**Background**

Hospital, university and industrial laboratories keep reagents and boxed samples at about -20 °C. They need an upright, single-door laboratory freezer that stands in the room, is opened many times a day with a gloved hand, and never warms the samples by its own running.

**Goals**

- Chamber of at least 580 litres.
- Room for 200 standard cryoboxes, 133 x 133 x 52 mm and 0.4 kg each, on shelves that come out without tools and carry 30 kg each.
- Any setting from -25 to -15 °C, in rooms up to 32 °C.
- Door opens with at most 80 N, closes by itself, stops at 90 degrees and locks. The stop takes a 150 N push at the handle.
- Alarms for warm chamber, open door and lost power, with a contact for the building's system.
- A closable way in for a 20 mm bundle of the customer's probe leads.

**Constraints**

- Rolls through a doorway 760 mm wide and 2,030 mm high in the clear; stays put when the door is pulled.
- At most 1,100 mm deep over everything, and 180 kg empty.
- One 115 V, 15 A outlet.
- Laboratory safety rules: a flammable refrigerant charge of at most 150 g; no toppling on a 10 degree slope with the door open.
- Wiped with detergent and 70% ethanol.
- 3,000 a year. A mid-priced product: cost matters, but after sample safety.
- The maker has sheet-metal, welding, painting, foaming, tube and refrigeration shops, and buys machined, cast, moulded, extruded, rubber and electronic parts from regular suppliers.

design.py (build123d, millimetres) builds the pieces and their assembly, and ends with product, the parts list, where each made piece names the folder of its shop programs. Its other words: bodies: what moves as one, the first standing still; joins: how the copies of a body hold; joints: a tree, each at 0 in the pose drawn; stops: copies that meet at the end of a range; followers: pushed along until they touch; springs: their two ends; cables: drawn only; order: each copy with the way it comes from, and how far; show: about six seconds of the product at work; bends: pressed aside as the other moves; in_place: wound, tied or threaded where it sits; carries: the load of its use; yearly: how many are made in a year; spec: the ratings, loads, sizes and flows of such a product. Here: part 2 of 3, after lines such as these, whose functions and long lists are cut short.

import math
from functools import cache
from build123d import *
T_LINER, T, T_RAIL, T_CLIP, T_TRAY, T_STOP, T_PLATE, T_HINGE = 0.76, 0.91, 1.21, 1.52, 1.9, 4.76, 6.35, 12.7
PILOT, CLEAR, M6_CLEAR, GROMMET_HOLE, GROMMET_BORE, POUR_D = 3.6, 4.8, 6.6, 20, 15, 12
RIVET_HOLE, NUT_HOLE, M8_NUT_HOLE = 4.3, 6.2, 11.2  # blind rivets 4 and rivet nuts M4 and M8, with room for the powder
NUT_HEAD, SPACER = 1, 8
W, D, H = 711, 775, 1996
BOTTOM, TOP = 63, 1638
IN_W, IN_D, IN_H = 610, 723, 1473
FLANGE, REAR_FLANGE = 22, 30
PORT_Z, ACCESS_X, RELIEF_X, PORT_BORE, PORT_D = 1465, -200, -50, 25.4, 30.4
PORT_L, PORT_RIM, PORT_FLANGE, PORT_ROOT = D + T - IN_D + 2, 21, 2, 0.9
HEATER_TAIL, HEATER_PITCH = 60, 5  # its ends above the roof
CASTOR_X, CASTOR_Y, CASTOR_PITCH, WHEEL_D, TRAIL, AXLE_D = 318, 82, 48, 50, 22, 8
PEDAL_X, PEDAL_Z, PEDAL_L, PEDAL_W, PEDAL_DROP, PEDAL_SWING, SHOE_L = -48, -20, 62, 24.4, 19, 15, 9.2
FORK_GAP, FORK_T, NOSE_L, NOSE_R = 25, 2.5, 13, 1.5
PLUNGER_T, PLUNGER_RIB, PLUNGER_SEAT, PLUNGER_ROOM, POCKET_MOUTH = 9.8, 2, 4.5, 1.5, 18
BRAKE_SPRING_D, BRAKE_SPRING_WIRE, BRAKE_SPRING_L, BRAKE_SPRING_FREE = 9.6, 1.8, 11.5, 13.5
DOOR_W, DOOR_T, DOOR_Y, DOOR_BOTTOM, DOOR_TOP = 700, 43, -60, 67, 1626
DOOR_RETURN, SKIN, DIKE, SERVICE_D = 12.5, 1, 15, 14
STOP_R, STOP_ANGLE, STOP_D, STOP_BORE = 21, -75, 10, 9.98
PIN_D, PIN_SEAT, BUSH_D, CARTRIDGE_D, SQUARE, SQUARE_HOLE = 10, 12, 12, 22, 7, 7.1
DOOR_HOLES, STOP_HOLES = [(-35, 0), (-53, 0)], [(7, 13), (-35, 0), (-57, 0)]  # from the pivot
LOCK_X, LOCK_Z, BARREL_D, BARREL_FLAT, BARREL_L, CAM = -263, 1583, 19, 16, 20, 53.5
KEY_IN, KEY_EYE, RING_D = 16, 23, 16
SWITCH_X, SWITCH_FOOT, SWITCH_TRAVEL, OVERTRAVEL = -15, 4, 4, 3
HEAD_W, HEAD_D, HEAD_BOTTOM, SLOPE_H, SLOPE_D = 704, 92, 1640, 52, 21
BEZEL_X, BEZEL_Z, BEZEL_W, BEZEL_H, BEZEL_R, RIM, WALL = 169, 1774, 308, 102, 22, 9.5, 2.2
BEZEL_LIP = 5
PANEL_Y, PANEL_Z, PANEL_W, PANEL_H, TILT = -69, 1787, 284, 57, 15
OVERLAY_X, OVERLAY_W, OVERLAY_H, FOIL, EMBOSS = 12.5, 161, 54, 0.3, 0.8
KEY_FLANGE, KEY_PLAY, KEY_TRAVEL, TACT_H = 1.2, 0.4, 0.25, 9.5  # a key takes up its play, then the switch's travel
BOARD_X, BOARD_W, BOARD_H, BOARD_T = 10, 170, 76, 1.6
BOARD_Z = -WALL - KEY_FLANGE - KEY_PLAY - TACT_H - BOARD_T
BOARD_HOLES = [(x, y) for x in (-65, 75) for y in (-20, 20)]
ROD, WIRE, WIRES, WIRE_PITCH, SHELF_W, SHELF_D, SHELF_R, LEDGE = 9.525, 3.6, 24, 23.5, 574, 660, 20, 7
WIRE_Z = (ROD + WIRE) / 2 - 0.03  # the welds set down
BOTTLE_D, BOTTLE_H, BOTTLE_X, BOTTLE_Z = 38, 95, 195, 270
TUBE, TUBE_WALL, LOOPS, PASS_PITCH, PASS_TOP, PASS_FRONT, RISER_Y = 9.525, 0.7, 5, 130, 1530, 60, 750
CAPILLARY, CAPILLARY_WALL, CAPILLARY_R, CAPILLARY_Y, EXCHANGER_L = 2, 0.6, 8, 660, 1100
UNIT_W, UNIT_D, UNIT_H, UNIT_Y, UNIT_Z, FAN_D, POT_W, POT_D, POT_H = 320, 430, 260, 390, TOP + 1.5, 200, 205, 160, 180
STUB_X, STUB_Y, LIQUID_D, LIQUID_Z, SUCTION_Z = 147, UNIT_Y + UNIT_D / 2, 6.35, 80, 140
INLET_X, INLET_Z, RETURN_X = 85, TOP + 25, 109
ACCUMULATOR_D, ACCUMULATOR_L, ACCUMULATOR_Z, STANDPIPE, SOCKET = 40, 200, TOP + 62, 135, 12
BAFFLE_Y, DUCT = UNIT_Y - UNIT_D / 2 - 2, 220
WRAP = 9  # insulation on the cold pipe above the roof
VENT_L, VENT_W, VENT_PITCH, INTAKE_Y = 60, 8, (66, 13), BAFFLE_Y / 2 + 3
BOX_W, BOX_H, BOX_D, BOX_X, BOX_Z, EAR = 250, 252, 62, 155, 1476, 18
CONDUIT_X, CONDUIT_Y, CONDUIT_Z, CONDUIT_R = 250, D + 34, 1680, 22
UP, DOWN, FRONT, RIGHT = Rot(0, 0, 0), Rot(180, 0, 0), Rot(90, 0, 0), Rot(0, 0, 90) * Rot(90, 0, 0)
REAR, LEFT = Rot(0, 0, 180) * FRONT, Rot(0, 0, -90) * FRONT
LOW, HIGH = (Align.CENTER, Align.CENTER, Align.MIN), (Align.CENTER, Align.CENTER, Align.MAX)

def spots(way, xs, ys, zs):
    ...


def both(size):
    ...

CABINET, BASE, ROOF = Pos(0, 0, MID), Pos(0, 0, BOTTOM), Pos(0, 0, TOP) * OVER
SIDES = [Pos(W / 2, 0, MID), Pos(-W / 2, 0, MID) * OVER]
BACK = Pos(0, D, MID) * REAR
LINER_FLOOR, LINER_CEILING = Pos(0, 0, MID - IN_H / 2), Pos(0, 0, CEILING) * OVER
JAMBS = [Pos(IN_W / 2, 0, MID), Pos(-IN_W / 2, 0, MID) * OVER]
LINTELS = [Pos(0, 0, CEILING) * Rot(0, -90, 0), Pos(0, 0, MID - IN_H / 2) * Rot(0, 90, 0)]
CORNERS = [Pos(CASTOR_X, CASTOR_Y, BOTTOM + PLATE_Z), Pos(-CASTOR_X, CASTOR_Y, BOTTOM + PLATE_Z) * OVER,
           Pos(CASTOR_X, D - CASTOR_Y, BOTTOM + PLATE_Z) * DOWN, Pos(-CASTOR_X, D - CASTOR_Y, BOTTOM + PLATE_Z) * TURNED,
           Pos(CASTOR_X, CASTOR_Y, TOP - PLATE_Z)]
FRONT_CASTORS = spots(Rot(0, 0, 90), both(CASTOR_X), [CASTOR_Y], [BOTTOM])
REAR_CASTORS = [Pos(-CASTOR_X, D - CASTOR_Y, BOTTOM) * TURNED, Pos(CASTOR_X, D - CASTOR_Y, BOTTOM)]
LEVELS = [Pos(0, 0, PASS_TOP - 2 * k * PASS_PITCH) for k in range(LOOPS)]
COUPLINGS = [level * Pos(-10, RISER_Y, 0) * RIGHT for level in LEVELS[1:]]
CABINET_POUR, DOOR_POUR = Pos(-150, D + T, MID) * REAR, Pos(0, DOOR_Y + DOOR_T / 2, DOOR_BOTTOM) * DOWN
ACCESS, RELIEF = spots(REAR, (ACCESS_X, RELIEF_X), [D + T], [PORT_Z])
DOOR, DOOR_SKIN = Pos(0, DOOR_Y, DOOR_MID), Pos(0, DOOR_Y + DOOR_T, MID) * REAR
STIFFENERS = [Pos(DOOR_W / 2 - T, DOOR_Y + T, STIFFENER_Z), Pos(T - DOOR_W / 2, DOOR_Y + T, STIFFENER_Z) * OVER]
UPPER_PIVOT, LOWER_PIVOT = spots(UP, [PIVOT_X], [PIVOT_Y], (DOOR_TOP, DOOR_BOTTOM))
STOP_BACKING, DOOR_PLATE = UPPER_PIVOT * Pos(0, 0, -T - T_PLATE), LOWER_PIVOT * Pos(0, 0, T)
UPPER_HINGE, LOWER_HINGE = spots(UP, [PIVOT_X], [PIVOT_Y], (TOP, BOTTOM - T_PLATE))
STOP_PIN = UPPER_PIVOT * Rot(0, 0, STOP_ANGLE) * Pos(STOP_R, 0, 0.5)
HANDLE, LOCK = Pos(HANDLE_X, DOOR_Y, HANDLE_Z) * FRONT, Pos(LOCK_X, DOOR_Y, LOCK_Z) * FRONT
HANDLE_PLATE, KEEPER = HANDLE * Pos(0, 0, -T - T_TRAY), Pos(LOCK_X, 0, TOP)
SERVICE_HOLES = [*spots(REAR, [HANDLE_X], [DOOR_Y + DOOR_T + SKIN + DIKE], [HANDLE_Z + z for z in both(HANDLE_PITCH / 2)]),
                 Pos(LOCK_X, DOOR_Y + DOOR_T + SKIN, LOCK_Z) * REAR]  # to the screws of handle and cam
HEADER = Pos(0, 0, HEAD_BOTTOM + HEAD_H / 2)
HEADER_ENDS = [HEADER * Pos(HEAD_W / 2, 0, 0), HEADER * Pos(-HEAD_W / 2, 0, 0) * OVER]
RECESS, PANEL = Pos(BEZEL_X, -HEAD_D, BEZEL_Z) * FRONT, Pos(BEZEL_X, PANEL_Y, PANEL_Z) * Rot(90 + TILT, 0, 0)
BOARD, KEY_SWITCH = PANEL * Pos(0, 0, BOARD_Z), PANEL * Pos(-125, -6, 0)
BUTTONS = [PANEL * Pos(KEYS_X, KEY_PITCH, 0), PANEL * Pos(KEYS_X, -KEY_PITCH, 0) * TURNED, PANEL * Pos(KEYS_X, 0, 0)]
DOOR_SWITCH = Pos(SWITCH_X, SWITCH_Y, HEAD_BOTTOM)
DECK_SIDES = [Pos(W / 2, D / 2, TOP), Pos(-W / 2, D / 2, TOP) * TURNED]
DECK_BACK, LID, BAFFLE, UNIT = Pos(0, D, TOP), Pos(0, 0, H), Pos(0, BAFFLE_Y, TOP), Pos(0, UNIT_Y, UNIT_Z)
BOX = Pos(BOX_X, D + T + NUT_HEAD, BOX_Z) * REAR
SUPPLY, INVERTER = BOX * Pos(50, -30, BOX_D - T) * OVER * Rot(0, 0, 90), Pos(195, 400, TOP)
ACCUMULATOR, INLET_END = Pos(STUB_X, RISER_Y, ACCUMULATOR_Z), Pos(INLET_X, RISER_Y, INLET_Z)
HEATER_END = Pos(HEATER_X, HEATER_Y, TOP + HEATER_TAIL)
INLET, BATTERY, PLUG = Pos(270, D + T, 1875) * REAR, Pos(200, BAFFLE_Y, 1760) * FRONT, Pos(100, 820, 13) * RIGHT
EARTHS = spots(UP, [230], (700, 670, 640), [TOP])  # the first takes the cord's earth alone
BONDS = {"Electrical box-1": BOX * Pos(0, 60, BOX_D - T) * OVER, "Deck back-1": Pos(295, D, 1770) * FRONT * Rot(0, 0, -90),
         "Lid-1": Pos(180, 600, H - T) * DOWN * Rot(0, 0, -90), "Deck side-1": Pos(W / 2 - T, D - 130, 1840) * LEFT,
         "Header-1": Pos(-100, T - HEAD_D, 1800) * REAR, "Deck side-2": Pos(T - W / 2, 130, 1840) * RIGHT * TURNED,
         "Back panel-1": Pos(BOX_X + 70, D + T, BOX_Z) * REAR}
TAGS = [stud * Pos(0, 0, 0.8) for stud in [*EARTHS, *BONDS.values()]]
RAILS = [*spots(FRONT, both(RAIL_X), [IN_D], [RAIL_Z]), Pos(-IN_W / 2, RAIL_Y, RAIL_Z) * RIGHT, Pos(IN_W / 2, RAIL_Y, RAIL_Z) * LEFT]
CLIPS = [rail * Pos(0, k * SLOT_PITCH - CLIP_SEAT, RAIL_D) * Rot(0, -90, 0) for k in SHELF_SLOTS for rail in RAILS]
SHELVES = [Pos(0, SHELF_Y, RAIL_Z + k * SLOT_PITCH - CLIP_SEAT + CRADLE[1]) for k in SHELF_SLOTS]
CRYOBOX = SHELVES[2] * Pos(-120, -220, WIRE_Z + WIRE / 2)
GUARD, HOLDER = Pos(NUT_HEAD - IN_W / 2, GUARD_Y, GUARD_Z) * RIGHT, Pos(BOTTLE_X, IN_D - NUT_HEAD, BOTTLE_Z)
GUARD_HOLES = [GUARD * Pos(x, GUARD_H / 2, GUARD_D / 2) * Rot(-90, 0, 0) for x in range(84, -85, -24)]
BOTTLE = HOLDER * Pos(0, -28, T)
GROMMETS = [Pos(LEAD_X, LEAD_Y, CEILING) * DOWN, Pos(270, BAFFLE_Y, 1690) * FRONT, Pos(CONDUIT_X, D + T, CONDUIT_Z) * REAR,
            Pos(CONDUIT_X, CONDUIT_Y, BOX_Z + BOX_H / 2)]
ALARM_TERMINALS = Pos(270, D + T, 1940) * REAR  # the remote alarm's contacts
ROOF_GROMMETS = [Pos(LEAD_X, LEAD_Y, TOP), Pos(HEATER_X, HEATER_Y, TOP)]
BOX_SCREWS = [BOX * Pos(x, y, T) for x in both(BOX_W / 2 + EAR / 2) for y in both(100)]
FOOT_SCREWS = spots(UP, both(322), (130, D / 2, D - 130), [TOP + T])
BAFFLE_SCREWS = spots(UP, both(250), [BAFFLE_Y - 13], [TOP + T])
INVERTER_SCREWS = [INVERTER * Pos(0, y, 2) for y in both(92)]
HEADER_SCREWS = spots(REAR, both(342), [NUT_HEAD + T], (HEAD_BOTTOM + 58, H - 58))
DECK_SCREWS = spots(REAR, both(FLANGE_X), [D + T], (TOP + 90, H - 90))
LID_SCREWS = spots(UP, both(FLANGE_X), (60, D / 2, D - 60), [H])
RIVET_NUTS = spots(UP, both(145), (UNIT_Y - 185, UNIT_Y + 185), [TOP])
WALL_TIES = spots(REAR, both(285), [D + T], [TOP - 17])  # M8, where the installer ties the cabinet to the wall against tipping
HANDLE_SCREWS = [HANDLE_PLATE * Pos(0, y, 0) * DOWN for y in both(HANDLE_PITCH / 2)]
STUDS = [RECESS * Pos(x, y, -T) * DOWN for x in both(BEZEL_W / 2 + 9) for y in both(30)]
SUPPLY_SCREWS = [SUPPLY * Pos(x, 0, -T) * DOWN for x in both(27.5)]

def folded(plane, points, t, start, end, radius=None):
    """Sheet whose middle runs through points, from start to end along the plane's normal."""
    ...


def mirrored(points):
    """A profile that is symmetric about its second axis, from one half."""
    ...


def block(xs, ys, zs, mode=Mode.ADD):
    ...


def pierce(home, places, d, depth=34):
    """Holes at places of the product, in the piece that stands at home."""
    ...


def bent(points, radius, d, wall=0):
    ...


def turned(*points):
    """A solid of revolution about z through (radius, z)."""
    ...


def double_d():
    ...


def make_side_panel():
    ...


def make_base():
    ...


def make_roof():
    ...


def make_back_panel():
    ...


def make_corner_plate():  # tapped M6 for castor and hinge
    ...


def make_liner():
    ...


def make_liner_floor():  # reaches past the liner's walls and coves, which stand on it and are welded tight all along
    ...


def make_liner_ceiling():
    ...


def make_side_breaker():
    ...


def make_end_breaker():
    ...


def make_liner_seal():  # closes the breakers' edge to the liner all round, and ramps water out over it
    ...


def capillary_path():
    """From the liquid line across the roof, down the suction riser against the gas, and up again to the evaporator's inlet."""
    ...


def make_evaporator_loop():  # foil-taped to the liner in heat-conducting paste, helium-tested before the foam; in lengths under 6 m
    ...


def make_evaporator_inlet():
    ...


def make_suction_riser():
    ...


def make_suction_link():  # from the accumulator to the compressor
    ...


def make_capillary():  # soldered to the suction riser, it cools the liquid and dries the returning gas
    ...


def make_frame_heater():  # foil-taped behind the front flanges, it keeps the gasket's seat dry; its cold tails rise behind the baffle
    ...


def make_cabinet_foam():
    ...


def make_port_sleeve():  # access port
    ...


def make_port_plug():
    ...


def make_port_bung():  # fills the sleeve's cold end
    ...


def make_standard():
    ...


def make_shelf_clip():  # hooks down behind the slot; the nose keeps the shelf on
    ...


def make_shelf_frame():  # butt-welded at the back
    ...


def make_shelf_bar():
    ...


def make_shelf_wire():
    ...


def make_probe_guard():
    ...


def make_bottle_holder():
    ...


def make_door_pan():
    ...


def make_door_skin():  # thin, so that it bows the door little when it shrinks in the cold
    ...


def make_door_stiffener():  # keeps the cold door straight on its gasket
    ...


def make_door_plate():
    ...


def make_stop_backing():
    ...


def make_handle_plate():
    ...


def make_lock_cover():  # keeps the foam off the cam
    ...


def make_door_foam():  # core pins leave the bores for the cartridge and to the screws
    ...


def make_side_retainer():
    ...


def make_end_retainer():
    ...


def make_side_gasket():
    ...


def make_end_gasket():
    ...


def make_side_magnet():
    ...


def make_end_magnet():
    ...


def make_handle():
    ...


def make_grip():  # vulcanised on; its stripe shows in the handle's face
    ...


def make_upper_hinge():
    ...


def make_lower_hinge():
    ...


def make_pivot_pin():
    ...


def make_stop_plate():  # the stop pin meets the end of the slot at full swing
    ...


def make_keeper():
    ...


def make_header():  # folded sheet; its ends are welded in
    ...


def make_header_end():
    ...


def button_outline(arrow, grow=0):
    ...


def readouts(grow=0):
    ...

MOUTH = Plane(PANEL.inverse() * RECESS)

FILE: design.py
def pocket(wall):
    """The bezel's recess, grown by wall."""
    front = 0.6 - (T + WALL + 0.5) * wall / WALL
    with BuildPart() as hollow:
        with BuildSketch(MOUTH.offset(front)):
            with Locations((0, 0.5 * wall)):
                RectangleRounded(BEZEL_W - 2 * RIM + 1.8 * wall, BEZEL_H - 2 * RIM + 0.9 * wall, BEZEL_R - RIM + wall)
        with BuildSketch(Plane.XY.offset(-wall)):
            RectangleRounded(PANEL_W + 1.8 * wall, PANEL_H + 1.4 * wall, 3 + wall)
        loft(ruled=True)
        fillet(hollow.faces().sort_by(Axis.Z)[0].edges(), WALL / 2 + wall)
    return hollow.part


def make_bezel():
    with BuildPart() as bezel:
        with BuildSketch(MOUTH.offset(-T)):  # flange behind the header
            RectangleRounded(BEZEL_W + 36, BEZEL_H + 2 * BEZEL_LIP, 12)
        extrude(amount=-WALL, taper=TILT + 5)
        with BuildSketch(MOUTH.offset(-T)):
            RectangleRounded(BEZEL_W - 0.4, BEZEL_H - 0.4, BEZEL_R)
        extrude(amount=T + 0.6, taper=TILT + 5)
        add(pocket(WALL))
        fillet(bezel.faces().filter_by(MOUTH).sort_by(Axis(MOUTH.origin, MOUTH.z_dir))[0].inner_wires()[0].edges(), WALL / 2)
        add(pocket(0), mode=Mode.SUBTRACT)
        with Locations(*[(x, y, -WALL) for x, y in BOARD_HOLES]):  # posts for the board
            post = BOARD_Z + BOARD_T + WALL
            add(turned((1.2, post), (2.9, post), (3.1, 0), (0, 0), (0, -1.2), (1.1, -1.2)))
        with BuildSketch():
            add(readouts())
            for place, arrow in zip(BUTTONS, (True, True, False)):
                add(PANEL.inverse() * place * button_outline(arrow, 0.2))
            add(PANEL.inverse() * KEY_SWITCH * double_d())
        extrude(amount=-WALL, mode=Mode.SUBTRACT)
        pierce(PANEL, [stud * Pos(0, 0, WALL / 2) * Rot(TILT, 0, 0) for stud in STUDS], 6.2, 8)
    return bezel.part


def make_window():
    with BuildPart() as window:
        with BuildSketch():
            with Locations((-6, 0)):
                RectangleRounded(82, 52, 2)
        extrude(amount=-1.5)
    return window.part


@cache
def overlay_form(t):
    """All that lies under the keypad's foil (t = 0), or under its face (t = FOIL)."""
    with BuildPart() as form:
        block([OVERLAY_X + x for x in both(OVERLAY_W / 2 + 20)], both(OVERLAY_H / 2 + 20), (-10, t))
        for place, arrow in zip(BUTTONS, (True, True, False)):
            with BuildSketch(Plane.XY.offset(t)):
                add(PANEL.inverse() * place * button_outline(arrow, EMBOSS + 0.4 * (1 + t)))
            extrude(amount=EMBOSS, taper=45)
        with BuildSketch(Plane.XY.offset(t)):
            add(readouts(0.5 + 0.4 * t))
        extrude(amount=EMBOSS / 2, taper=45)
    return form.part


def make_overlay():  # one sealed foil, embossed over display, thermometer and keys
    with BuildPart() as foil:
        add(overlay_form(FOIL))
        add(overlay_form(0), mode=Mode.SUBTRACT)
        block([OVERLAY_X + x for x in both(OVERLAY_W / 2)], both(OVERLAY_H / 2), both(WALL), Mode.INTERSECT)
    return foil.part


def button(arrow):  # under the foil's emboss, which keeps it from rattling
    with BuildPart() as key:
        with BuildSketch(Plane.XY.offset(-WALL)):
            add(button_outline(arrow, 1.2))
        extrude(amount=-KEY_FLANGE)
        with BuildSketch(Plane.XY.offset(-WALL)):
            add(button_outline(arrow))
        extrude(amount=WALL + EMBOSS, taper=1)
    return key.part


def make_arrow_key():
    return button(True)


def make_scan_key():
    return button(False)


def make_board():
    with BuildPart() as board:
        with BuildSketch():
            with Locations((BOARD_X, 0)):
                Rectangle(BOARD_W, BOARD_H)
            with Locations(*BOARD_HOLES):
                Circle(1.6, mode=Mode.SUBTRACT)
        extrude(amount=BOARD_T)
    return board.part


# Machine deck
def make_deck_side():  # its flanges stand back by the heads of the rivet nuts
    x, top, end = -T / 2, H - TOP - T - NUT_HEAD, D / 2 - NUT_HEAD
    with BuildPart() as side:
        add(folded(Plane.XZ, [(-45, T / 2), (x, T / 2), (x, top - T / 2), (-FLANGE, top - T / 2)], T, *both(end - 2 * T)))
        for s in (-1, 1):  # room for the hinge
            block((-45, -4), (s * (D / 2 - 45), s * D / 2), both(T), Mode.SUBTRACT)
        y = end - T / 2
        add(folded(Plane.XY, [(-FLANGE, -y), (x, -y), (x, y), (-FLANGE, y)], T, T_HINGE + 3, top - 12))
        for home in DECK_SIDES:  # one piece serves left and right
            pierce(home, FOOT_SCREWS + HEADER_SCREWS, CLEAR)
            pierce(home, DECK_SCREWS + LID_SCREWS, NUT_HOLE)
    return side.part


def make_deck_back():
    top = H - TOP - T
    with BuildPart() as back:
        add(folded(Plane.YZ, [(-16, T / 2), (T / 2, T / 2), (T / 2, top - T / 2), (-16, top - T / 2)], T, *both(IN_W / 2)))
        block(both(W / 2 - 3), (0, T), (2 * T, top - 2 * T))
        with BuildSketch(Plane.XZ):  # the condenser's air leaves here
            with Locations((0, top / 2)):
                with GridLocations(*VENT_PITCH, 7, 20):
                    SlotOverall(VENT_L, VENT_W)
        extrude(amount=-T, mode=Mode.SUBTRACT)
        with Locations(DECK_BACK.inverse() * INLET):  # IEC 60320 C14 inlet
            Box(27.5, 32, 4, mode=Mode.SUBTRACT)
        with Locations(DECK_BACK.inverse() * ALARM_TERMINALS):
            Box(25, 16, 4, mode=Mode.SUBTRACT)
        pierce(DECK_BACK, DECK_SCREWS, CLEAR)
        pierce(DECK_BACK, [GROMMETS[2]], GROMMET_HOLE)
    return back.part


def make_lid():
    with BuildPart() as lid:
        add(folded(Plane.YZ, [(T / 2, -16), (T / 2, -T / 2), (D, -T / 2)], T, *both(W / 2 - FLANGE - 2)))
        block(both(W / 2 - 1.5), (2 * T, D), (-T, 0))
        with BuildSketch():  # air comes in through the filter, ahead of the baffle, where there is only 12 V
            with Locations((0, INTAKE_Y)):
                with GridLocations(*VENT_PITCH, 9, 12):
                    SlotOverall(VENT_L, VENT_W)
        extrude(amount=-T, mode=Mode.SUBTRACT)
        pierce(LID, LID_SCREWS, CLEAR)
    return lid.part


DUCT_Z = UNIT_Z - TOP + UNIT_H / 2 + 10


def make_baffle():  # keeps warm air from the condenser's inlet
    top = H - TOP - T
    with BuildPart() as baffle:
        add(folded(Plane.YZ, [(-FLANGE, T / 2), (T / 2, T / 2), (T / 2, top - T / 2), (FLANGE, top - T / 2)], T, *both(IN_W / 2)))
        block(both(W / 2 - 2.5), (0, T), (2 * T, top - 2 * T - NUT_HEAD))
        with BuildSketch(Plane.XZ):
            with Locations((0, DUCT_Z)):
                Rectangle(DUCT, DUCT)
        extrude(amount=-T, mode=Mode.SUBTRACT)
        pierce(BAFFLE, BAFFLE_SCREWS, CLEAR)
        pierce(BAFFLE, GROMMETS[1:2], GROMMET_HOLE)
    return baffle.part


def make_electrical_box():
    x, y, z = BOX_W / 2 - T / 2, BOX_H / 2 - T / 2, BOX_D - T / 2
    with BuildPart() as box:
        add(folded(Plane.XZ, mirrored([(x, z), (x, T / 2), (BOX_W / 2 + EAR, T / 2)]), T, *both(BOX_H / 2 - 2 * T)))
        add(folded(Plane.YZ, mirrored([(y, z), (y, 0)]), T, *both(BOX_W / 2 - 2 * T)))
        with BuildSketch(Plane.XY.offset(BOX_D)):
            with GridLocations(VENT_PITCH[0], 190, 3, 2):
                with GridLocations(0, 8, 1, 3):
                    SlotOverall(VENT_L, 3)
        extrude(amount=-T, mode=Mode.SUBTRACT)
        pierce(BOX, BOX_SCREWS, CLEAR)
        pierce(BOX, SUPPLY_SCREWS, 3.4)
        pierce(BOX, GROMMETS[3:], GROMMET_HOLE)
    return box.part


# Standard parts
def pan_screw(d, length, head, high, point=0):
    tip = [(0.1 * d, -length), (d / 2, point - length)] if point else [(0.38 * d, -length), (d / 2, 0.12 * d - length)]
    with BuildPart() as screw:
        add(turned((0, -length), *tip, (d / 2, 0), (head / 2, 0), (head / 2, high), (0, high)))
        fillet(screw.edges().group_by(Axis.Z)[-1], 0.55 * high)
        with Locations((0, 0, high), Pos(0, 0, high) * Rot(0, 0, 90)):
            Box(0.5 * head, 0.12 * head, high, mode=Mode.SUBTRACT)
    return screw.part


def hexagon(flats, high, bore=0, shank=None):
    with BuildPart() as part:
        with BuildSketch():
            RegularPolygon(flats / 2, 6, major_radius=False)
            if bore:
                Circle(bore / 2, mode=Mode.SUBTRACT)
        extrude(amount=high)
        if shank:
            Cylinder(shank[0] / 2, shank[1], align=HIGH)
            chamfer(part.edges().group_by(Axis.Z)[0], 0.6)
    return part.part


def cap_screw(d, length, head, key):
    with BuildPart() as screw:
        add(turned((0, -length), (0.38 * d, -length), (d / 2, 0.12 * d - length), (d / 2, 0), (head / 2, 0), (head / 2, 0.9 * d), (0.45 * head, d), (0, d)))
        with Locations((0, 0, 0.45 * d)):
            add(hexagon(key, d), mode=Mode.SUBTRACT)
    return screw.part


def ring(bore, d, high):
    return turned((bore / 2, 0), (d / 2, 0), (d / 2, high), (bore / 2, high))


def grommet(panel):
    r = GROMMET_HOLE / 2
    bore = GROMMET_BORE / 2
    return turned((bore, 2), (r + 2.5, 2), (r + 2.5, 0), (r, 0), (r, -panel), (r + 1, -panel), (r - 0.5, -panel - 3), (bore, -panel - 3))


def make_hole_plug():
    r = SERVICE_D / 2
    with BuildPart() as plug:
        add(turned((0, 1.2), (r + 2, 0.8), (r + 2, 0), (r, 0), (r, -SKIN), (r + 0.4, -SKIN - 0.1), (r - 0.4, -6), (r - 1.2, -6), (r - 0.8, 0), (0, 0)))
        with PolarLocations(0, 3, angular_range=180):
            Box(2 * SERVICE_D, 3, 6, align=HIGH, mode=Mode.SUBTRACT)
    return plug.part


def make_lock_bung():  # keeps the lock pocket's air off the cold plug
    r = SERVICE_D / 2 + 1.3
    return turned((0, -13), (r, -13), (r, -6), (0, -6))


def make_lead_seal():  # putty round two leads
    with BuildPart() as putty:
        add(turned((0, -4), (GROMMET_BORE / 2, -4), (GROMMET_BORE / 2, 2), (10, 2), (6, 6), (0, 6)))
        with GridLocations(HEATER_PITCH, 0, 2, 1):
            Hole(1.5)
    return putty.part


def make_capillary_pad():  # putty that holds and damps the capillary on the roof
    with BuildPart() as putty:
        Box(50, 18, 11, align=LOW)
        fillet(putty.edges().group_by(Axis.Z)[-1], 4)
        block(both(25), both(CAPILLARY / 2), (0, 6 + CAPILLARY / 2), Mode.SUBTRACT)
    return putty.part


def make_lead_clip():
    with BuildPart() as clip:
        Box(15, 15, 1.5, align=LOW)
        Box(7, 8, 9.5, align=LOW)
        with Locations(Pos(0, 0, 6) * FRONT):
            Hole(1.6)
        block(both(1), both(4), (6, 10), Mode.SUBTRACT)
    return clip.part


def make_conduit():  # sheathes the wires between box and deck
    return bent([(CONDUIT_X, CONDUIT_Y, BOX_Z + BOX_H / 2 - 12), (CONDUIT_X, CONDUIT_Y, CONDUIT_Z), (CONDUIT_X, D - 12, CONDUIT_Z)], CONDUIT_R, 15.8, 1.9)


def blind_rivet(grip):  # as set, with the head of its mandrel
    return turned((0, 0.5), (1.2, 0.5), (1.2, 1.7), (2.7, 1.4), (4.2, 0.6), (4.2, 0), (2, 0), (2, -grip), (2.9, -grip - 0.4), (2.9, -grip - 1.6),
                  (2.1, -grip - 4), (1.8, -grip - 5.6), (0, -grip - 5.6))


def make_sheet_nut():  # as set, swollen to fill its hole; the bulge behind the sheet is left out
    r = NUT_HOLE / 2 + 0.03
    return turned((2, -10), (3, -10), (3, -4), (r, -3), (r, 0), (4.5, 0), (4.5, NUT_HEAD), (2.35, NUT_HEAD), (2.35, -5.5), (2, -5.5))


def make_rivet_nut():  # as set, swollen to fill its hole; the bulge behind the sheet is left out
    r = M8_NUT_HOLE / 2 + 0.03
    return turned((4, -16.5), (5.5, -16.5), (5.5, -6), (r, -5), (r, 0), (8, 0), (8, 1.5), (4.5, 1.5), (4.5, -8.5), (4, -8.5))


def make_stud():
    return turned((0, 0), (2.75, 0), (2.75, 0.8), (2, 0.8), (2, 12), (0, 12))


def make_flange_nut():
    with BuildPart() as nut:
        add([hexagon(7, 4.6, 4), ring(4, 10, 0.8)])
    return nut.part


def make_stop_pin():
    r = STOP_D / 2
    return turned((0, 0), (r - 0.5, 0), (r, 0.5), (r, 23), (r - 0.3, 24), (0, 24))


def make_bush():
    return turned((PIN_D / 2, -6), (BUSH_D / 2, -6), (BUSH_D / 2, 0), (9, 0), (9, 1), (PIN_D / 2, 1))


def make_earth_tag():
    with BuildPart() as tag:
        Cylinder(4.25, 0.8, align=LOW)
        block((0, 9), both(2), (0, 0.8))
        with Locations(Pos(13, 0, 2.5) * RIGHT):
            Cylinder(2.45, 10.5)
        Hole(2.15)
    return tag.part


# Bought units
def make_cartridge():  # without hold-open, so that it closes the door from the stop too
    with BuildPart() as housing:
        Cylinder(CARTRIDGE_D / 2, 160, align=LOW)
        with BuildSketch():
            with Locations((-24, 0)):
                RectangleRounded(76, 28, 6)
            with Locations(*DOOR_HOLES):
                Circle(M6_CLEAR / 2, mode=Mode.SUBTRACT)
        extrude(amount=-2)
        Cylinder(PIN_D / 2 + 0.03, 200, mode=Mode.SUBTRACT)
    return housing.part


def make_spindle():
    with BuildPart() as spindle:
        Box(SQUARE, SQUARE, T_PLATE, align=LOW)
        with Locations((0, 0, T_PLATE)):
            Cylinder(PIN_D / 2, 103.8, align=LOW)
    return spindle.part


def barrel(length, head):
    with BuildPart() as body:
        Cylinder(BARREL_D / 2, length, align=HIGH)
        Box(BARREL_D, BARREL_FLAT, 2 * length, mode=Mode.INTERSECT)
        Cylinder(head / 2, 2.5, align=LOW)
        chamfer(body.edges().group_by(Axis.Z)[-1], 1)
        Cylinder(6.55, 2 * BARREL_L, mode=Mode.SUBTRACT)
    return body.part


def make_lock_barrel():
    return barrel(BARREL_L, 23)


def make_lock_plug():
    with BuildPart() as plug:
        with Locations((0, 0, 2.5)):
            Cylinder(6.5, BARREL_L + 2.5, align=HIGH)
            Box(2.2, 7.7, 2 * KEY_IN, mode=Mode.SUBTRACT)
    return plug.part


def make_lock_cam():  # with its screw; drawn unlocked, a quarter turn raises it behind the keeper
    root = -BARREL_L - 0.2
    with BuildPart() as cam:
        with BuildSketch(Plane.XY.offset(root)):
            with Locations((CAM / 2 - 4, 0)):
                RectangleRounded(CAM + 8, 16, 4)
        extrude(amount=-2)
        with Locations((0, 0, root - 5.5)):
            add(hexagon(8, 5.7))
    return cam.part


def make_key():
    with BuildPart() as key:
        with BuildSketch(Plane.YZ):
            with Locations((0, 2.5 - KEY_IN)):
                Rectangle(7.5, KEY_IN + 8, align=(Align.CENTER, Align.MIN))
            with Locations((0, KEY_EYE - 6)):
                Circle(11)
            with Locations((0, KEY_EYE)):
                Circle(2.5, mode=Mode.SUBTRACT)
            with Locations(*[(4.15, -1.5 - 2.5 * k) for k in range(4)]):
                RegularPolygon(1.5, 4, mode=Mode.SUBTRACT)
        extrude(amount=1, both=True)
    return key.part


SWITCH_TAGS = [(x, 0, -36) for x in (-5, 0, 5)] + [(0, y, -36) for y in both(5)]  # run, common, arm; the second pole cuts off the battery


def make_key_switch():
    with BuildPart() as switch:
        add(barrel(30, 22))
        with Locations(*SWITCH_TAGS):
            Box(0.5, 2.8, 6, align=LOW)
    return switch.part


def make_tact_switch():
    with BuildPart() as switch:
        Box(6, 6, 3.5, align=LOW)
        with GridLocations(7.5, 4.5, 2, 2):
            Box(1.5, 0.7, 0.3, align=LOW)
        with Locations((0, 0, 1.5)):
            Cylinder(1.8, 2, align=LOW, mode=Mode.SUBTRACT)
    return switch.part


def make_tact_plunger():
    return turned((0, 1.5 + KEY_TRAVEL), (1.75, 1.5 + KEY_TRAVEL), (1.75, 3.5), (1.5, TACT_H), (0, TACT_H))


def make_door_switch():
    with BuildPart() as switch:
        Box(16, 38, 1.5, align=HIGH)
        Box(12, 30, 24, align=LOW)
        with BuildSketch(Plane.YZ):  # snaps
            Polygon(*mirrored([(15, 8), (15.8, T + 0.1)]), align=None)
        extrude(amount=3, both=True)
        with Locations((0, -6, 24), (0, 6, 24)):
            Box(4.8, 0.8, 8, align=LOW)
        block(both(3.7), (-12.2, 9.2), (-2, 12), Mode.SUBTRACT)
        block(both(4.8), (-12.2, 9.2), (10 - SWITCH_TRAVEL, 11.8 + OVERTRAVEL), Mode.SUBTRACT)
    return switch.part


def make_door_switch_wedge():
    low = DOOR_TOP - HEAD_BOTTOM
    with BuildPart() as wedge:
        with BuildSketch(Plane.YZ):
            Polygon((-12, -2), (SWITCH_FOOT, low), (9, low), (9, 10), (-12, 10), align=None)
        extrude(amount=3.5, both=True)
        block(both(4.6), (-12, 9), (10, 11.8))
    return wedge.part


def make_castor_plate():
    with BuildPart() as plate:
        with BuildSketch():
            RectangleRounded(60, 60, 5)
            with GridLocations(CASTOR_PITCH, CASTOR_PITCH, 2, 2):
                Circle(M6_CLEAR / 2, mode=Mode.SUBTRACT)
        extrude(amount=-2.5)
        add(turned((0, -2.5), (16, -2.5), (19, -7.5), (4, -7.5), (4, -10.2), (6.5, -10.2), (5, -11.7), (0, -11.7)))
    return plate.part


AXLE = Pos(-TRAIL, 0, WHEEL_D / 2 - BOTTOM) * FRONT
PEDAL = Pos(PEDAL_X, 0, PEDAL_Z) * FRONT
NOSE = Rot(0, 0, -PEDAL_SWING / 2) * Pos(-NOSE_L, 0)  # on the pedal; it passes the plunger's tip at half swing
PLUNGER_X = NOSE.position.X - math.sqrt((2 * NOSE_R) ** 2 - NOSE.position.Y ** 2)
BRAKE_PLUNGER = Pos(PEDAL_X + PLUNGER_X, 0, PEDAL_Z) * LEFT
BRAKE_SPRING = BRAKE_PLUNGER * Pos(0, 0, PLUNGER_SEAT)


def castor_fork(pins):
    with BuildPart() as fork:
        with BuildSketch(Plane.XZ):
            with Locations((0, -10)):
                Rectangle(38, 5)
            with Locations(*[(pin.position.X, pin.position.Z) for pin in pins]):
                Circle(6)
            make_hull()
        extrude(amount=FORK_GAP / 2 + FORK_T, both=True)
        block(both(60), both(FORK_GAP / 2), (-BOTTOM, -10), Mode.SUBTRACT)
        block((-60, -19), both(FORK_GAP / 2), (-BOTTOM, 0), Mode.SUBTRACT)
        Cylinder(4.1, 30, mode=Mode.SUBTRACT)
        for pin, d in zip(pins, (AXLE_D, 5)):
            with Locations(pin):
                Cylinder(d / 2, 34)
    return fork.part


def make_brake_fork():  # its cheeks run on to a pocket for plunger and spring; a cross pin stops the raised pedal
    floor, half = PLUNGER_X - PLUNGER_SEAT - BRAKE_SPRING_L, PLUNGER_T / 2 + 0.05
    with BuildPart() as pocket:
        block((floor - FORK_T, 0), both(half + FORK_T), both(FORK_GAP / 2 + FORK_T))
        block((-POCKET_MOUTH, 0), both(half + FORK_T), both(FORK_GAP / 2), Mode.SUBTRACT)
        block((floor, 0), both(half), both(FORK_GAP / 2), Mode.SUBTRACT)
        with Locations(NOSE * Pos(3, NOSE_R + 2)):
            Cylinder(2, FORK_GAP + 2 * FORK_T)
    with BuildPart() as fork:
        add(castor_fork([AXLE, PEDAL]))
        add(PEDAL * pocket.part)
    return fork.part


def make_brake_plunger():  # hardened and greased; its rib bears on the pedal's nose, its legs guide it beside the spring
    end = PLUNGER_SEAT + BRAKE_SPRING_L - PLUNGER_ROOM
    with BuildPart() as plunger:
        with BuildSketch(Plane.YZ):
            SlotCenterPoint((0, PLUNGER_RIB / 2), (0, 0), 2 * NOSE_R)
        extrude(amount=PEDAL_W / 2, both=True)
        block(both(PEDAL_W / 2), both(PLUNGER_T / 2), (PLUNGER_RIB, end))
        block(both(BRAKE_SPRING_D / 2 + 0.3), both(PLUNGER_T), (PLUNGER_SEAT, end), Mode.SUBTRACT)
    return plunger.part


def make_brake_spring():  # as fitted
    return ring(BRAKE_SPRING_D - 2 * BRAKE_SPRING_WIRE, BRAKE_SPRING_D, BRAKE_SPRING_L)


def make_wheel():
    with BuildPart() as wheel:
        Cylinder(WHEEL_D / 2, 22)
        fillet(wheel.edges().filter_by(GeomType.CIRCLE), 4)
        Cylinder(8, 24.6)
        Hole(AXLE_D / 2 + 0.05)
    return wheel.part


def make_pedal():  # cranked down and out, where a toe gets on it; past centre, the plunger presses its shoe on the wheel
    with BuildPart() as pedal:
        with BuildSketch():
            Circle(4.5)
            Polygon((0, 3), (-12, 1.5), (-22, -PEDAL_DROP), (-PEDAL_L, -PEDAL_DROP), (-PEDAL_L, -PEDAL_DROP - 2.5), (-20, -PEDAL_DROP - 2.5),
                    (-10, -2), (-4, -3), (-4, -SHOE_L), (0, -SHOE_L), align=None)
            with Locations((-2, -SHOE_L)):
                Circle(2)
            with Locations(NOSE * Pos(NOSE_L / 2, 0)):
                SlotCenterToCenter(NOSE_L, 2 * NOSE_R)
            Circle(2.55, mode=Mode.SUBTRACT)
        extrude(amount=PEDAL_W / 2, both=True)
    return pedal.part


FAN = Pos(0, 100 - UNIT_D / 2, UNIT_H / 2 + 10) * FRONT
POT_Y = 172 - UNIT_D / 2 + POT_D / 2


def make_unit_frame():  # tray, condenser, shroud, guard and fan motor
    front, x = -UNIT_D / 2, UNIT_W / 2
    with BuildPart() as frame:
        block(both(x - 30), both(front), (18, 20))
        for s in (-1, 1):
            block((s * (x - 32), s * (x - 30)), both(front), (0, 20))
            block((s * (x - 32), s * x), both(front), (0, 2))
        pierce(UNIT, RIVET_NUTS, 8.5, 10)
        block(both(x - 40), (front + 8, front + 88), (20, UNIT_H))
        block(both(x - 41.5), (front + 68, front + 86.5), (21.5, UNIT_H - 1.5), Mode.SUBTRACT)
        with Locations((0, front + 8, FAN.position.Z)):
            with GridLocations(6, 0, 38, 1):
                Box(3, 8, UNIT_H - 30, mode=Mode.SUBTRACT)
        with Locations(*spots(FRONT, both(x - 40), (front + 24, front + 52), range(55, UNIT_H - 20, 50))):
            Torus(12.5, 4.7)
        with Locations(FAN):
            Cylinder(FAN_D / 2 + 5.5, 28)
            Cylinder(FAN_D / 2 + 4, 32, mode=Mode.SUBTRACT)
            Cylinder(3, 30)
            with Locations((0, 0, -37)):
                Cylinder(38, 45)
            with Locations(*[Pos(0, 0, -15) * Rot(0, 0, a) for a in both(45)]):
                Box(FAN_D + 10, 14, 3)
            with Locations((0, 0, -16.5)):
                for r in range(46, FAN_D // 2, 10):  # finger guard
                    Torus(r, 1)
    return frame.part


def make_unit_fan():
    with BuildPart() as fan:
        with PolarLocations(0, 5):
            with Locations(Pos(FAN_D / 4 + 8, 0, 0) * Rot(32, 0, 0)):
                Box(FAN_D / 2 - 16, FAN_D / 5, 1.5)
        Cylinder(FAN_D / 2, 40, mode=Mode.INTERSECT)
        Cylinder(24, 22)
        Hole(3.1)
    return fan.part


TERMINALS = Vector(0, POT_Y + POT_D / 2 + 26, 36 + 0.62 * POT_H)


def make_unit_compressor():  # variable speed
    with BuildPart() as compressor:
        with BuildSketch(Plane((0, POT_Y, 36))):
            Ellipse(POT_W / 2, POT_D / 2)
        extrude(amount=POT_H)
        fillet(compressor.edges().group_by(Axis.Z)[0] + compressor.edges().group_by(Axis.Z)[-1], 0.18 * POT_D)
        with Locations((0, POT_Y, 34.5)):
            Box(POT_W - 10, POT_D - 10, 3)
        with Locations((0, POT_Y, 29)):
            with GridLocations(POT_W - 32, POT_D - 32, 2, 2):
                Cylinder(10, 18)
    return compressor.part


def make_unit_terminals():  # three phases and earth under their cover
    with BuildPart() as cover:
        with Locations(TERMINALS - (0, 20, 0)):
            Box(62, 40, 56)
        add(make_unit_compressor(), mode=Mode.SUBTRACT)
    return cover.part


def make_unit_pipes():  # hot gas, liquid through the drier, suction and the charging stub
    coil, y, back = 40 - UNIT_W / 2, 38 - UNIT_D / 2, UNIT_D / 2
    with BuildPart() as pipes:
        add(bent([(-POT_W / 2, POT_Y, 130), (-STUB_X, POT_Y, 130), (-STUB_X, y, 130), (coil, y, 130)], 12, LIQUID_D))
        add(bent([(coil, y, LIQUID_Z), (-STUB_X, y, LIQUID_Z), (-STUB_X, back, LIQUID_Z)], 12, LIQUID_D))
        with Locations(Pos(-STUB_X, POT_Y - 20, LIQUID_Z) * FRONT):
            Cylinder(10, 90)
        add(bent([(POT_W / 2, POT_Y, SUCTION_Z), (STUB_X, POT_Y, SUCTION_Z), (STUB_X, back, SUCTION_Z)], 12, TUBE))
        add(bent([(-POT_W / 2, POT_Y, 160), (-STUB_X, POT_Y, 160), (-STUB_X, POT_Y, 250)], 12, LIQUID_D))
    return pipes.part


def reducer(d):  # from a tube that ends on z = 0 to the capillary
    r, small = d / 2 + 0.05, CAPILLARY / 2 + 0.05
    return turned((r, -10), (r + 0.7, -10), (r + 0.7, 1), (small + 1, 6), (small + 1, 14), (small, 14), (small, 5), (r, 0))


def make_accumulator():  # upright; liquid stays round its standpipe, and oil returns through a pinhole
    r, body, top = TUBE / 2 + 0.05, ACCUMULATOR_D / 2, ACCUMULATOR_L
    outside = [(r, 0), (r + 0.7, 0), (r + 0.7, 14), (body, 28), (body, top - 28), (r + 0.7, top - 14), (r + 0.7, top), (r, top)]
    inside = [(r, top - 14.3), (body - 0.7, top - 28.3), (body - 0.7, 28.3), (r, 14.3)]
    with BuildPart() as vessel:
        add(turned(*outside, *inside, (r, STANDPIPE), (r - 0.75, STANDPIPE), (r - 0.75, SOCKET), (r, SOCKET)))
        with Locations(Pos(r, 0, 24) * RIGHT):
            Cylinder(0.5, 3, mode=Mode.SUBTRACT)
    return vessel.part


def make_inlet_wrap():  # keeps the pipe and the capillary's cold end from frosting and dripping
    r = TUBE / 2 + WRAP
    with BuildPart() as wrap:
        block((INLET_X - r, RETURN_X + r), (RISER_Y - r, RISER_Y + r), (TOP, INLET_Z + 33 + WRAP))
        fillet(wrap.edges().filter_by(Axis.Z) + wrap.edges().group_by(Axis.Z)[-1], WRAP)
        pierce(UP, [INLET_END], TUBE + 0.06, 2 * (INLET_Z - TOP))
        pierce(UP, [INLET_END], TUBE + 1.6, 20.2)
        add(bent(capillary_path(), CAPILLARY_R, CAPILLARY + 0.1), mode=Mode.SUBTRACT)
    return wrap.part


def make_suction_wrap():
    return Pos(0, 0, 28) * ring(ACCUMULATOR_D + 0.06, ACCUMULATOR_D + 6, ACCUMULATOR_L - 56)


def make_filter():  # lies on the lid's intake, and peels off by hand
    with BuildPart() as pad:
        with BuildSketch():
            RectangleRounded(620, 175, 8)
        extrude(amount=3)
    return pad.part


def make_duct_seal():  # drawn free; between baffle and condenser it is pressed from 12 to 9
    with BuildPart() as seal:
        Box(DUCT + 20, DUCT + 20, 12, align=LOW)
        Box(DUCT, DUCT, 12, align=LOW, mode=Mode.SUBTRACT)
    return seal.part

def make_relief_port():
    with BuildPart() as port:
        add(turned((12, -PORT_L), (PORT_D / 2, -PORT_L), (PORT_D / 2, 0), (PORT_RIM, 0), (19, 6), (0, 6), (0, 4), (12, 4)))
        with PolarLocations(7, 6):
            Hole(2.5)
    return port.part


def make_air_probe():
    return turned((0, -45), (2.9, -45), (2.9, -5), (3.3, -T - 0.1), (2.9, -T - 0.1), (2.9, 0), (4.5, 0), (4.5, 2), (2, 8), (0, 8))


def make_probe_bottle():
    r = BOTTLE_D / 2
    return turned((0, 0), (r, 0), (r, 68), (12, 78), (14, 78), (14, BOTTLE_H - 5), (3, BOTTLE_H - 5), (3, BOTTLE_H), (0, BOTTLE_H))


def make_cryobox():  # standard 2 inch cryobox
    with BuildPart() as box:
        Box(131, 131, 30, align=LOW)
        with Locations((0, 0, 30)):
            Box(133, 133, 22, align=LOW)
        fillet(box.edges().filter_by(Axis.Z), 3)
    return box.part


SUPPLY_POLES = [(32, 7.62 * k - 18.7, 17.5) for k in range(5)]  # L, N, earth, minus, plus
INVERTER_POLES = [(10, 12 * k - 18, 112) for k in range(6)]  # L, N, earth, U, V, W
SIGNAL_POLES = [(x, -88, 60) for x in (17, 21)]
ALARM_POLES = [(x, 0, -16) for x in (-7.5, 0, 7.5)]
INLET_TABS = [(-7, 3, -32), (7, 3, -32), (0, 7, -32)]  # L, N, earth


def make_supply():
    with BuildPart() as supply:
        block((-39, 25), both(25.5), (0, 28))
        block((25, 39), both(25.5), (0, 5))
        pierce(SUPPLY, SUPPLY_SCREWS, 3, 10)
    return supply.part


def make_supply_terminals():
    with BuildPart() as strip:
        block((25, 39), (-24, 17), (5, 15))
        with Locations(*SUPPLY_POLES):
            Cylinder(2.7, 2.5, align=HIGH)
    return strip.part


def make_inverter():  # its fins stand in the fan's air
    with BuildPart() as inverter:
        Box(55, 200, 2, align=LOW)
        block((-12.5, 27.5), both(80), (0, 100))
        for z in range(14, 100, 12):
            block((-27.5, 0), both(80), (z, z + 2))
        pierce(INVERTER, INVERTER_SCREWS, CLEAR)
    return inverter.part


def make_inverter_terminals():
    with BuildPart() as strip:
        block((0, 20), (-26, 50), (100, 110))
        with Locations(*INVERTER_POLES):
            Cylinder(3, 2, align=HIGH)
    return strip.part


def make_inverter_socket():  # the speed signal's optocoupler input, away from the mains terminals
    with BuildPart() as signal:
        block((13, 25), (-88, -80), (56, 64))
    return signal.part


def make_heater_connector():
    with BuildPart() as connector:
        block(both(7), both(5), (-12, 24))
        fillet(connector.edges().filter_by(Axis.Z), 3)
        with GridLocations(HEATER_PITCH, 0, 2, 1):
            Cylinder(1.48, 12, align=HIGH, mode=Mode.SUBTRACT)
    return connector.part


def make_alarm_terminals():
    with BuildPart() as terminals:
        Box(29, 20, 9, align=LOW)
        Box(24.6, 15.6, 10, align=HIGH)
        with BuildSketch(Plane.XZ):  # snaps
            Polygon(*mirrored([(13.1, -1.1), (12.3, -7)]), align=None)
        extrude(amount=3, both=True)
        with Locations(*ALARM_POLES):
            Box(0.8, 2.8, 6, align=LOW)
            with Locations((0, 0, 25)):
                Hole(2, 6)
    return terminals.part


def make_battery():
    with BuildPart() as holder:
        Box(78, 50, 14, align=LOW)
        fillet(holder.edges().filter_by(Axis.Z), 2)
    return holder.part


def connector_nose(grow):
    with BuildPart() as nose:
        with BuildSketch(Plane((0, 5, 3))):
            Polygon(*mirrored([(7.3, 8.3), (12.3, 3.3), (12.3, -8.3)]), align=None)
            if grow:
                offset(amount=grow, kind=Kind.INTERSECTION)
        extrude(amount=-16.5)
    return nose.part


def make_inlet():  # C14
    with BuildPart() as inlet:
        Box(31, 36, 3, align=LOW)
        Box(27.1, 31.6, 24, align=HIGH)
        with BuildSketch(Plane.XZ):  # snaps
            Polygon(*mirrored([(14.5, -1.1), (13.5, -8)]), align=None)
        extrude(amount=4, both=True)
        add(connector_nose(0), mode=Mode.SUBTRACT)
        with Locations(*INLET_TABS):
            Box(0.8, 6.3, 8, align=LOW)
    return inlet.part


def make_connector():
    with BuildPart() as connector:
        block(both(13), (-16, 15), (3, 28))
        fillet(connector.edges().filter_by(Axis.Z), 4)
        add(connector_nose(0.03))
    return connector.part


def make_plug():  # NEMA 5-15P, angled
    with BuildPart() as plug:
        Cylinder(13, 36, align=LOW)
        fillet(plug.edges().group_by(Axis.Z)[-1], 8)
        with Locations((-6.35, 4, 0), (6.35, 4, 0)):
            Box(1.52, 6.35, 17.5, align=HIGH)
        with Locations((0, -7.9, 0)):
            Cylinder(2.4, 20.6, align=HIGH)
    return plug.part


RING = Pos(0, -8.7, KEY_EYE - 1)  # hangs in a key's eye
SPARE_KEY = Pos(0, -17.5, KEY_EYE) * Rot(-90, 0, 0) * Pos(0, 0, -KEY_EYE)

if __name__ == "__main__":
    screw, bolt, sheet_nut, flange_nut = pan_screw(4, 12, 8, 3.1), hexagon(10, 4, shank=(6, 16)), make_sheet_nut(), make_flange_nut()
    standard, clip, frame, bar, wire = make_standard(), make_shelf_clip(), make_shelf_frame(), make_shelf_bar(), make_shelf_wire()
    key, key_ring, barrel_nut = make_key(), ring(RING_D - 2.8, RING_D, 2), hexagon(22, 3, BARREL_D)
    deck_side, loop = make_deck_side(), make_evaporator_loop()
    tacts = [place * Pos(0, 0, BOARD_Z + BOARD_T) for place in BUTTONS]
    assembly = Compound(children=[
        BASE * make_base(),  # Base-1
        *[p * make_side_panel() for p in SIDES],  # Side panel
        ROOF * make_roof(),  # Roof-1
        BACK * make_back_panel(),  # Back panel-1
        *[p * make_corner_plate() for p in CORNERS],  # Corner plate
        CABINET * make_liner(),  # Liner-1
        LINER_FLOOR * make_liner_floor(),  # Liner floor-1
        LINER_CEILING * make_liner_ceiling(),  # Liner ceiling-1
        *[p * make_side_breaker() for p in JAMBS],  # Side breaker
        *[p * make_end_breaker() for p in LINTELS],  # End breaker
        CABINET * make_liner_seal(),  # Liner seal-1
        LEVELS[0] * make_evaporator_inlet(),  # Evaporator inlet-1
        *[p * loop for p in LEVELS[1:-1]],  # Evaporator loop
        LEVELS[-1] * make_suction_riser(),  # Suction riser-1
        *[p * ring(TUBE + 0.1, TUBE + 1.5, 20) for p in [*COUPLINGS, Pos(STUB_X, STUB_Y + 10, UNIT_Z + SUCTION_Z) * FRONT]],  # Coupling
        CABINET * make_frame_heater(),  # Frame heater-1
        HEATER_END * make_heater_connector(),  # Heater connector-1
        CABINET * make_cabinet_foam(),  # Cabinet foam-1
        *[p * turned((0, 0), (15, 0), (15, 0.3), (0, 0.3)) for p in (CABINET_POUR, DOOR_POUR)],  # Pour seal
        ACCESS * make_port_sleeve(),  # Port sleeve-1
        ACCESS * make_port_plug(),  # Port plug-1
        ACCESS * make_port_bung(),  # Port bung-1
        RELIEF * make_relief_port(),  # Relief port-1
        *[p * standard for p in RAILS],  # Standard
        *[p * clip for p in CLIPS],  # Shelf clip
        *[p * frame for p in SHELVES],  # Shelf frame
        *[p * Pos(0, y, 0) * RIGHT * bar for p in SHELVES for y in both(SHELF_D / 6)],  # Shelf bar
        *[p * q * Pos(0, 0, WIRE_Z) * FRONT * wire for p in SHELVES for q in GridLocations(WIRE_PITCH, 0, WIRES, 1)],  # Shelf wire
        CRYOBOX * make_cryobox(),  # Cryobox-1
        GUARD * make_probe_guard(),  # Probe guard-1
        GUARD_HOLES[0] * make_air_probe(),  # Air probe-1
        HOLDER * make_bottle_holder(),  # Bottle holder-1
        BOTTLE * make_probe_bottle(),  # Probe bottle-1
        DOOR * make_door_pan(),  # Door pan-1
        DOOR_SKIN * make_door_skin(),  # Door skin-1
        DOOR * make_door_foam(),  # Door foam-1
        *[p * make_door_stiffener() for p in STIFFENERS],  # Door stiffener
        *[p * make_hole_plug() for p in SERVICE_HOLES],  # Hole plug
        SERVICE_HOLES[2] * make_lock_bung(),  # Lock bung-1
        DOOR_PLATE * make_door_plate(),  # Door plate-1
        STOP_BACKING * make_stop_backing(),  # Stop backing-1
        *[p * make_side_retainer() for p in JAMBS],  # Side retainer
        *[p * make_end_retainer() for p in LINTELS],  # End retainer
        *[p * make_side_gasket() for p in JAMBS],  # Side gasket
        *[p * make_end_gasket() for p in LINTELS],  # End gasket
        *[p * make_side_magnet() for p in JAMBS],  # Side magnet
        *[p * make_end_magnet() for p in LINTELS],  # End magnet
        HANDLE * make_handle(),  # Handle-1
        HANDLE * make_grip(),  # Grip-1
        HANDLE_PLATE * make_handle_plate(),  # Handle plate-1
        *[p * pan_screw(5, 16, 9.5, 3.7) for p in HANDLE_SCREWS],  # Handle screw
        LOCK * make_lock_cover(),  # Lock cover-1
        LOCK * make_lock_barrel(),  # Lock barrel-1
        LOCK * make_lock_plug(),  # Lock plug-1
        LOCK * make_lock_cam(),  # Lock cam-1
        LOCK * Pos(0, 0, -T - 3) * barrel_nut,  # Lock nut-1
        LOCK * key,  # Door key-1
        LOCK * SPARE_KEY * key,  # Spare key-1
        *[p * RING * key_ring for p in (LOCK, KEY_SWITCH)],  # Key ring
        KEEPER * make_keeper(),  # Keeper-1
        UPPER_PIVOT * make_stop_plate(),  # Stop plate-1
        UPPER_PIVOT * Pos(0, 0, T_STOP) * make_bush(),  # Bush-1
        UPPER_HINGE * make_upper_hinge(),  # Upper hinge-1
        UPPER_HINGE * make_pivot_pin(),  # Pivot pin-1
        STOP_PIN * make_stop_pin(),  # Stop pin-1
        LOWER_PIVOT * make_cartridge(),  # Spring cartridge-1
        LOWER_HINGE * make_spindle(),  # Cartridge spindle-1
        LOWER_HINGE * make_lower_hinge(),  # Lower hinge-1
        LOWER_HINGE * Pos(0, 0, T_PLATE) * ring(10.5, 20, 2),  # Thrust washer-1
        *[p * make_castor_plate() for p in FRONT_CASTORS],  # Front castor plate
        *[p * make_brake_fork() for p in FRONT_CASTORS],  # Front castor fork
        *[p * AXLE * make_wheel() for p in FRONT_CASTORS],  # Front castor wheel
        *[p * PEDAL * make_pedal() for p in FRONT_CASTORS],  # Front castor pedal
        *[p * BRAKE_PLUNGER * make_brake_plunger() for p in FRONT_CASTORS],  # Front castor plunger
        *[p * BRAKE_SPRING * make_brake_spring() for p in FRONT_CASTORS],  # Front castor spring
        *[p * make_castor_plate() for p in REAR_CASTORS],  # Rear castor plate
        *[p * castor_fork([AXLE]) for p in REAR_CASTORS],  # Rear castor fork
        *[p * AXLE * make_wheel() for p in REAR_CASTORS],  # Rear castor wheel
        *[p * make_rivet_nut() for p in RIVET_NUTS + WALL_TIES],  # Rivet nut
        UNIT * make_unit_frame(),  # Condenser-1
        UNIT * FAN * make_unit_fan(),  # Fan-1
        UNIT * make_unit_compressor(),  # Compressor-1
        UNIT * make_unit_terminals(),  # Compressor terminals-1
        UNIT * make_unit_pipes(),  # Unit pipes-1
        *[p * Pos(0, 0, UNIT_Z - TOP + 2) * hexagon(13, 5.3, shank=(8, 20)) for p in RIVET_NUTS],  # Unit bolt
        Pos(-STUB_X, STUB_Y, UNIT_Z + LIQUID_Z) * REAR * reducer(LIQUID_D),  # Liquid reducer-1
        make_capillary(),  # Capillary-1
        Pos(0, CAPILLARY_Y, TOP) * make_capillary_pad(),  # Capillary pad-1
        INLET_END * reducer(TUBE),  # Inlet reducer-1
        ACCUMULATOR * make_accumulator(),  # Accumulator-1
        make_suction_link(),  # Suction link-1
        make_inlet_wrap(),  # Inlet wrap-1
        ACCUMULATOR * make_suction_wrap(),  # Suction wrap-1
        BAFFLE * make_baffle(),  # Baffle-1
        BAFFLE * Pos(0, T, DUCT_Z) * REAR * make_duct_seal(),  # Duct seal-1
        LID * Pos(0, INTAKE_Y, 0) * make_filter(),  # Air filter-1
        *[p * deck_side for p in DECK_SIDES],  # Deck side
        DECK_BACK * make_deck_back(),  # Deck back-1
        LID * make_lid(),  # Lid-1
        HEADER * make_header(),  # Header-1
        *[p * make_header_end() for p in HEADER_ENDS],  # Header end
        PANEL * make_bezel(),  # Bezel-1
        PANEL * Pos(0, 0, -WALL) * make_window(),  # Window-1
        PANEL * make_overlay(),  # Overlay-1
        *[p * make_arrow_key() for p in BUTTONS[:2]],  # Arrow key
        BUTTONS[2] * make_scan_key(),  # Scan key-1
        BOARD * make_board(),  # Control board-1
        *[p * make_tact_switch() for p in tacts],  # Tact switch
        *[p * make_tact_plunger() for p in tacts],  # Tact plunger
        *[BOARD * Pos(x, y, 0) * DOWN * pan_screw(2.9, 9.5, 5.5, 2.4, 2.3) for x, y in BOARD_HOLES],  # Board screw
        KEY_SWITCH * make_key_switch(),  # Key switch-1
        KEY_SWITCH * make_lock_plug(),  # Key switch plug-1
        KEY_SWITCH * Pos(0, 0, -WALL - 3) * barrel_nut,  # Key switch nut-1
        KEY_SWITCH * key,  # Panel key-1
        DOOR_SWITCH * make_door_switch(),  # Door switch-1
        DOOR_SWITCH * make_door_switch_wedge(),  # Door switch wedge-1
        BATTERY * make_battery(),  # Alarm battery-1
        BOX * make_electrical_box(),  # Electrical box-1
        SUPPLY * make_supply(),  # Power supply-1
        SUPPLY * make_supply_terminals(),  # Supply terminals-1
        *[p * pan_screw(3, 4, 5.6, 2.4) for p in SUPPLY_SCREWS],  # Supply screw
        INVERTER * make_inverter(),  # Inverter-1
        INVERTER * make_inverter_terminals(),  # Inverter terminals-1
        INVERTER * make_inverter_socket(),  # Inverter socket-1
        INLET * make_inlet(),  # Mains inlet-1
        INLET * make_connector(),  # Cord connector-1
        PLUG * make_plug(),  # Mains plug-1
        make_conduit(),  # Conduit-1
        *[p * make_earth_tag() for p in TAGS],  # Earth tag
        *[p * make_stud() for p in [*STUDS, *BONDS.values(), *EARTHS]],  # Stud
        *[p * Pos(0, 0, WALL) * flange_nut for p in STUDS],  # Flange nut
        *[p * Pos(0, 0, 0.8) * flange_nut for p in TAGS],  # Flange nut
        *[p * grommet(1) for p in GROMMETS],  # Grommet
        ALARM_TERMINALS * make_alarm_terminals(),  # Alarm terminals-1
        *[p * grommet(2) for p in ROOF_GROMMETS],  # Roof grommet
        *[p * make_lead_seal() for p in [GROMMETS[0], *ROOF_GROMMETS]],  # Lead seal
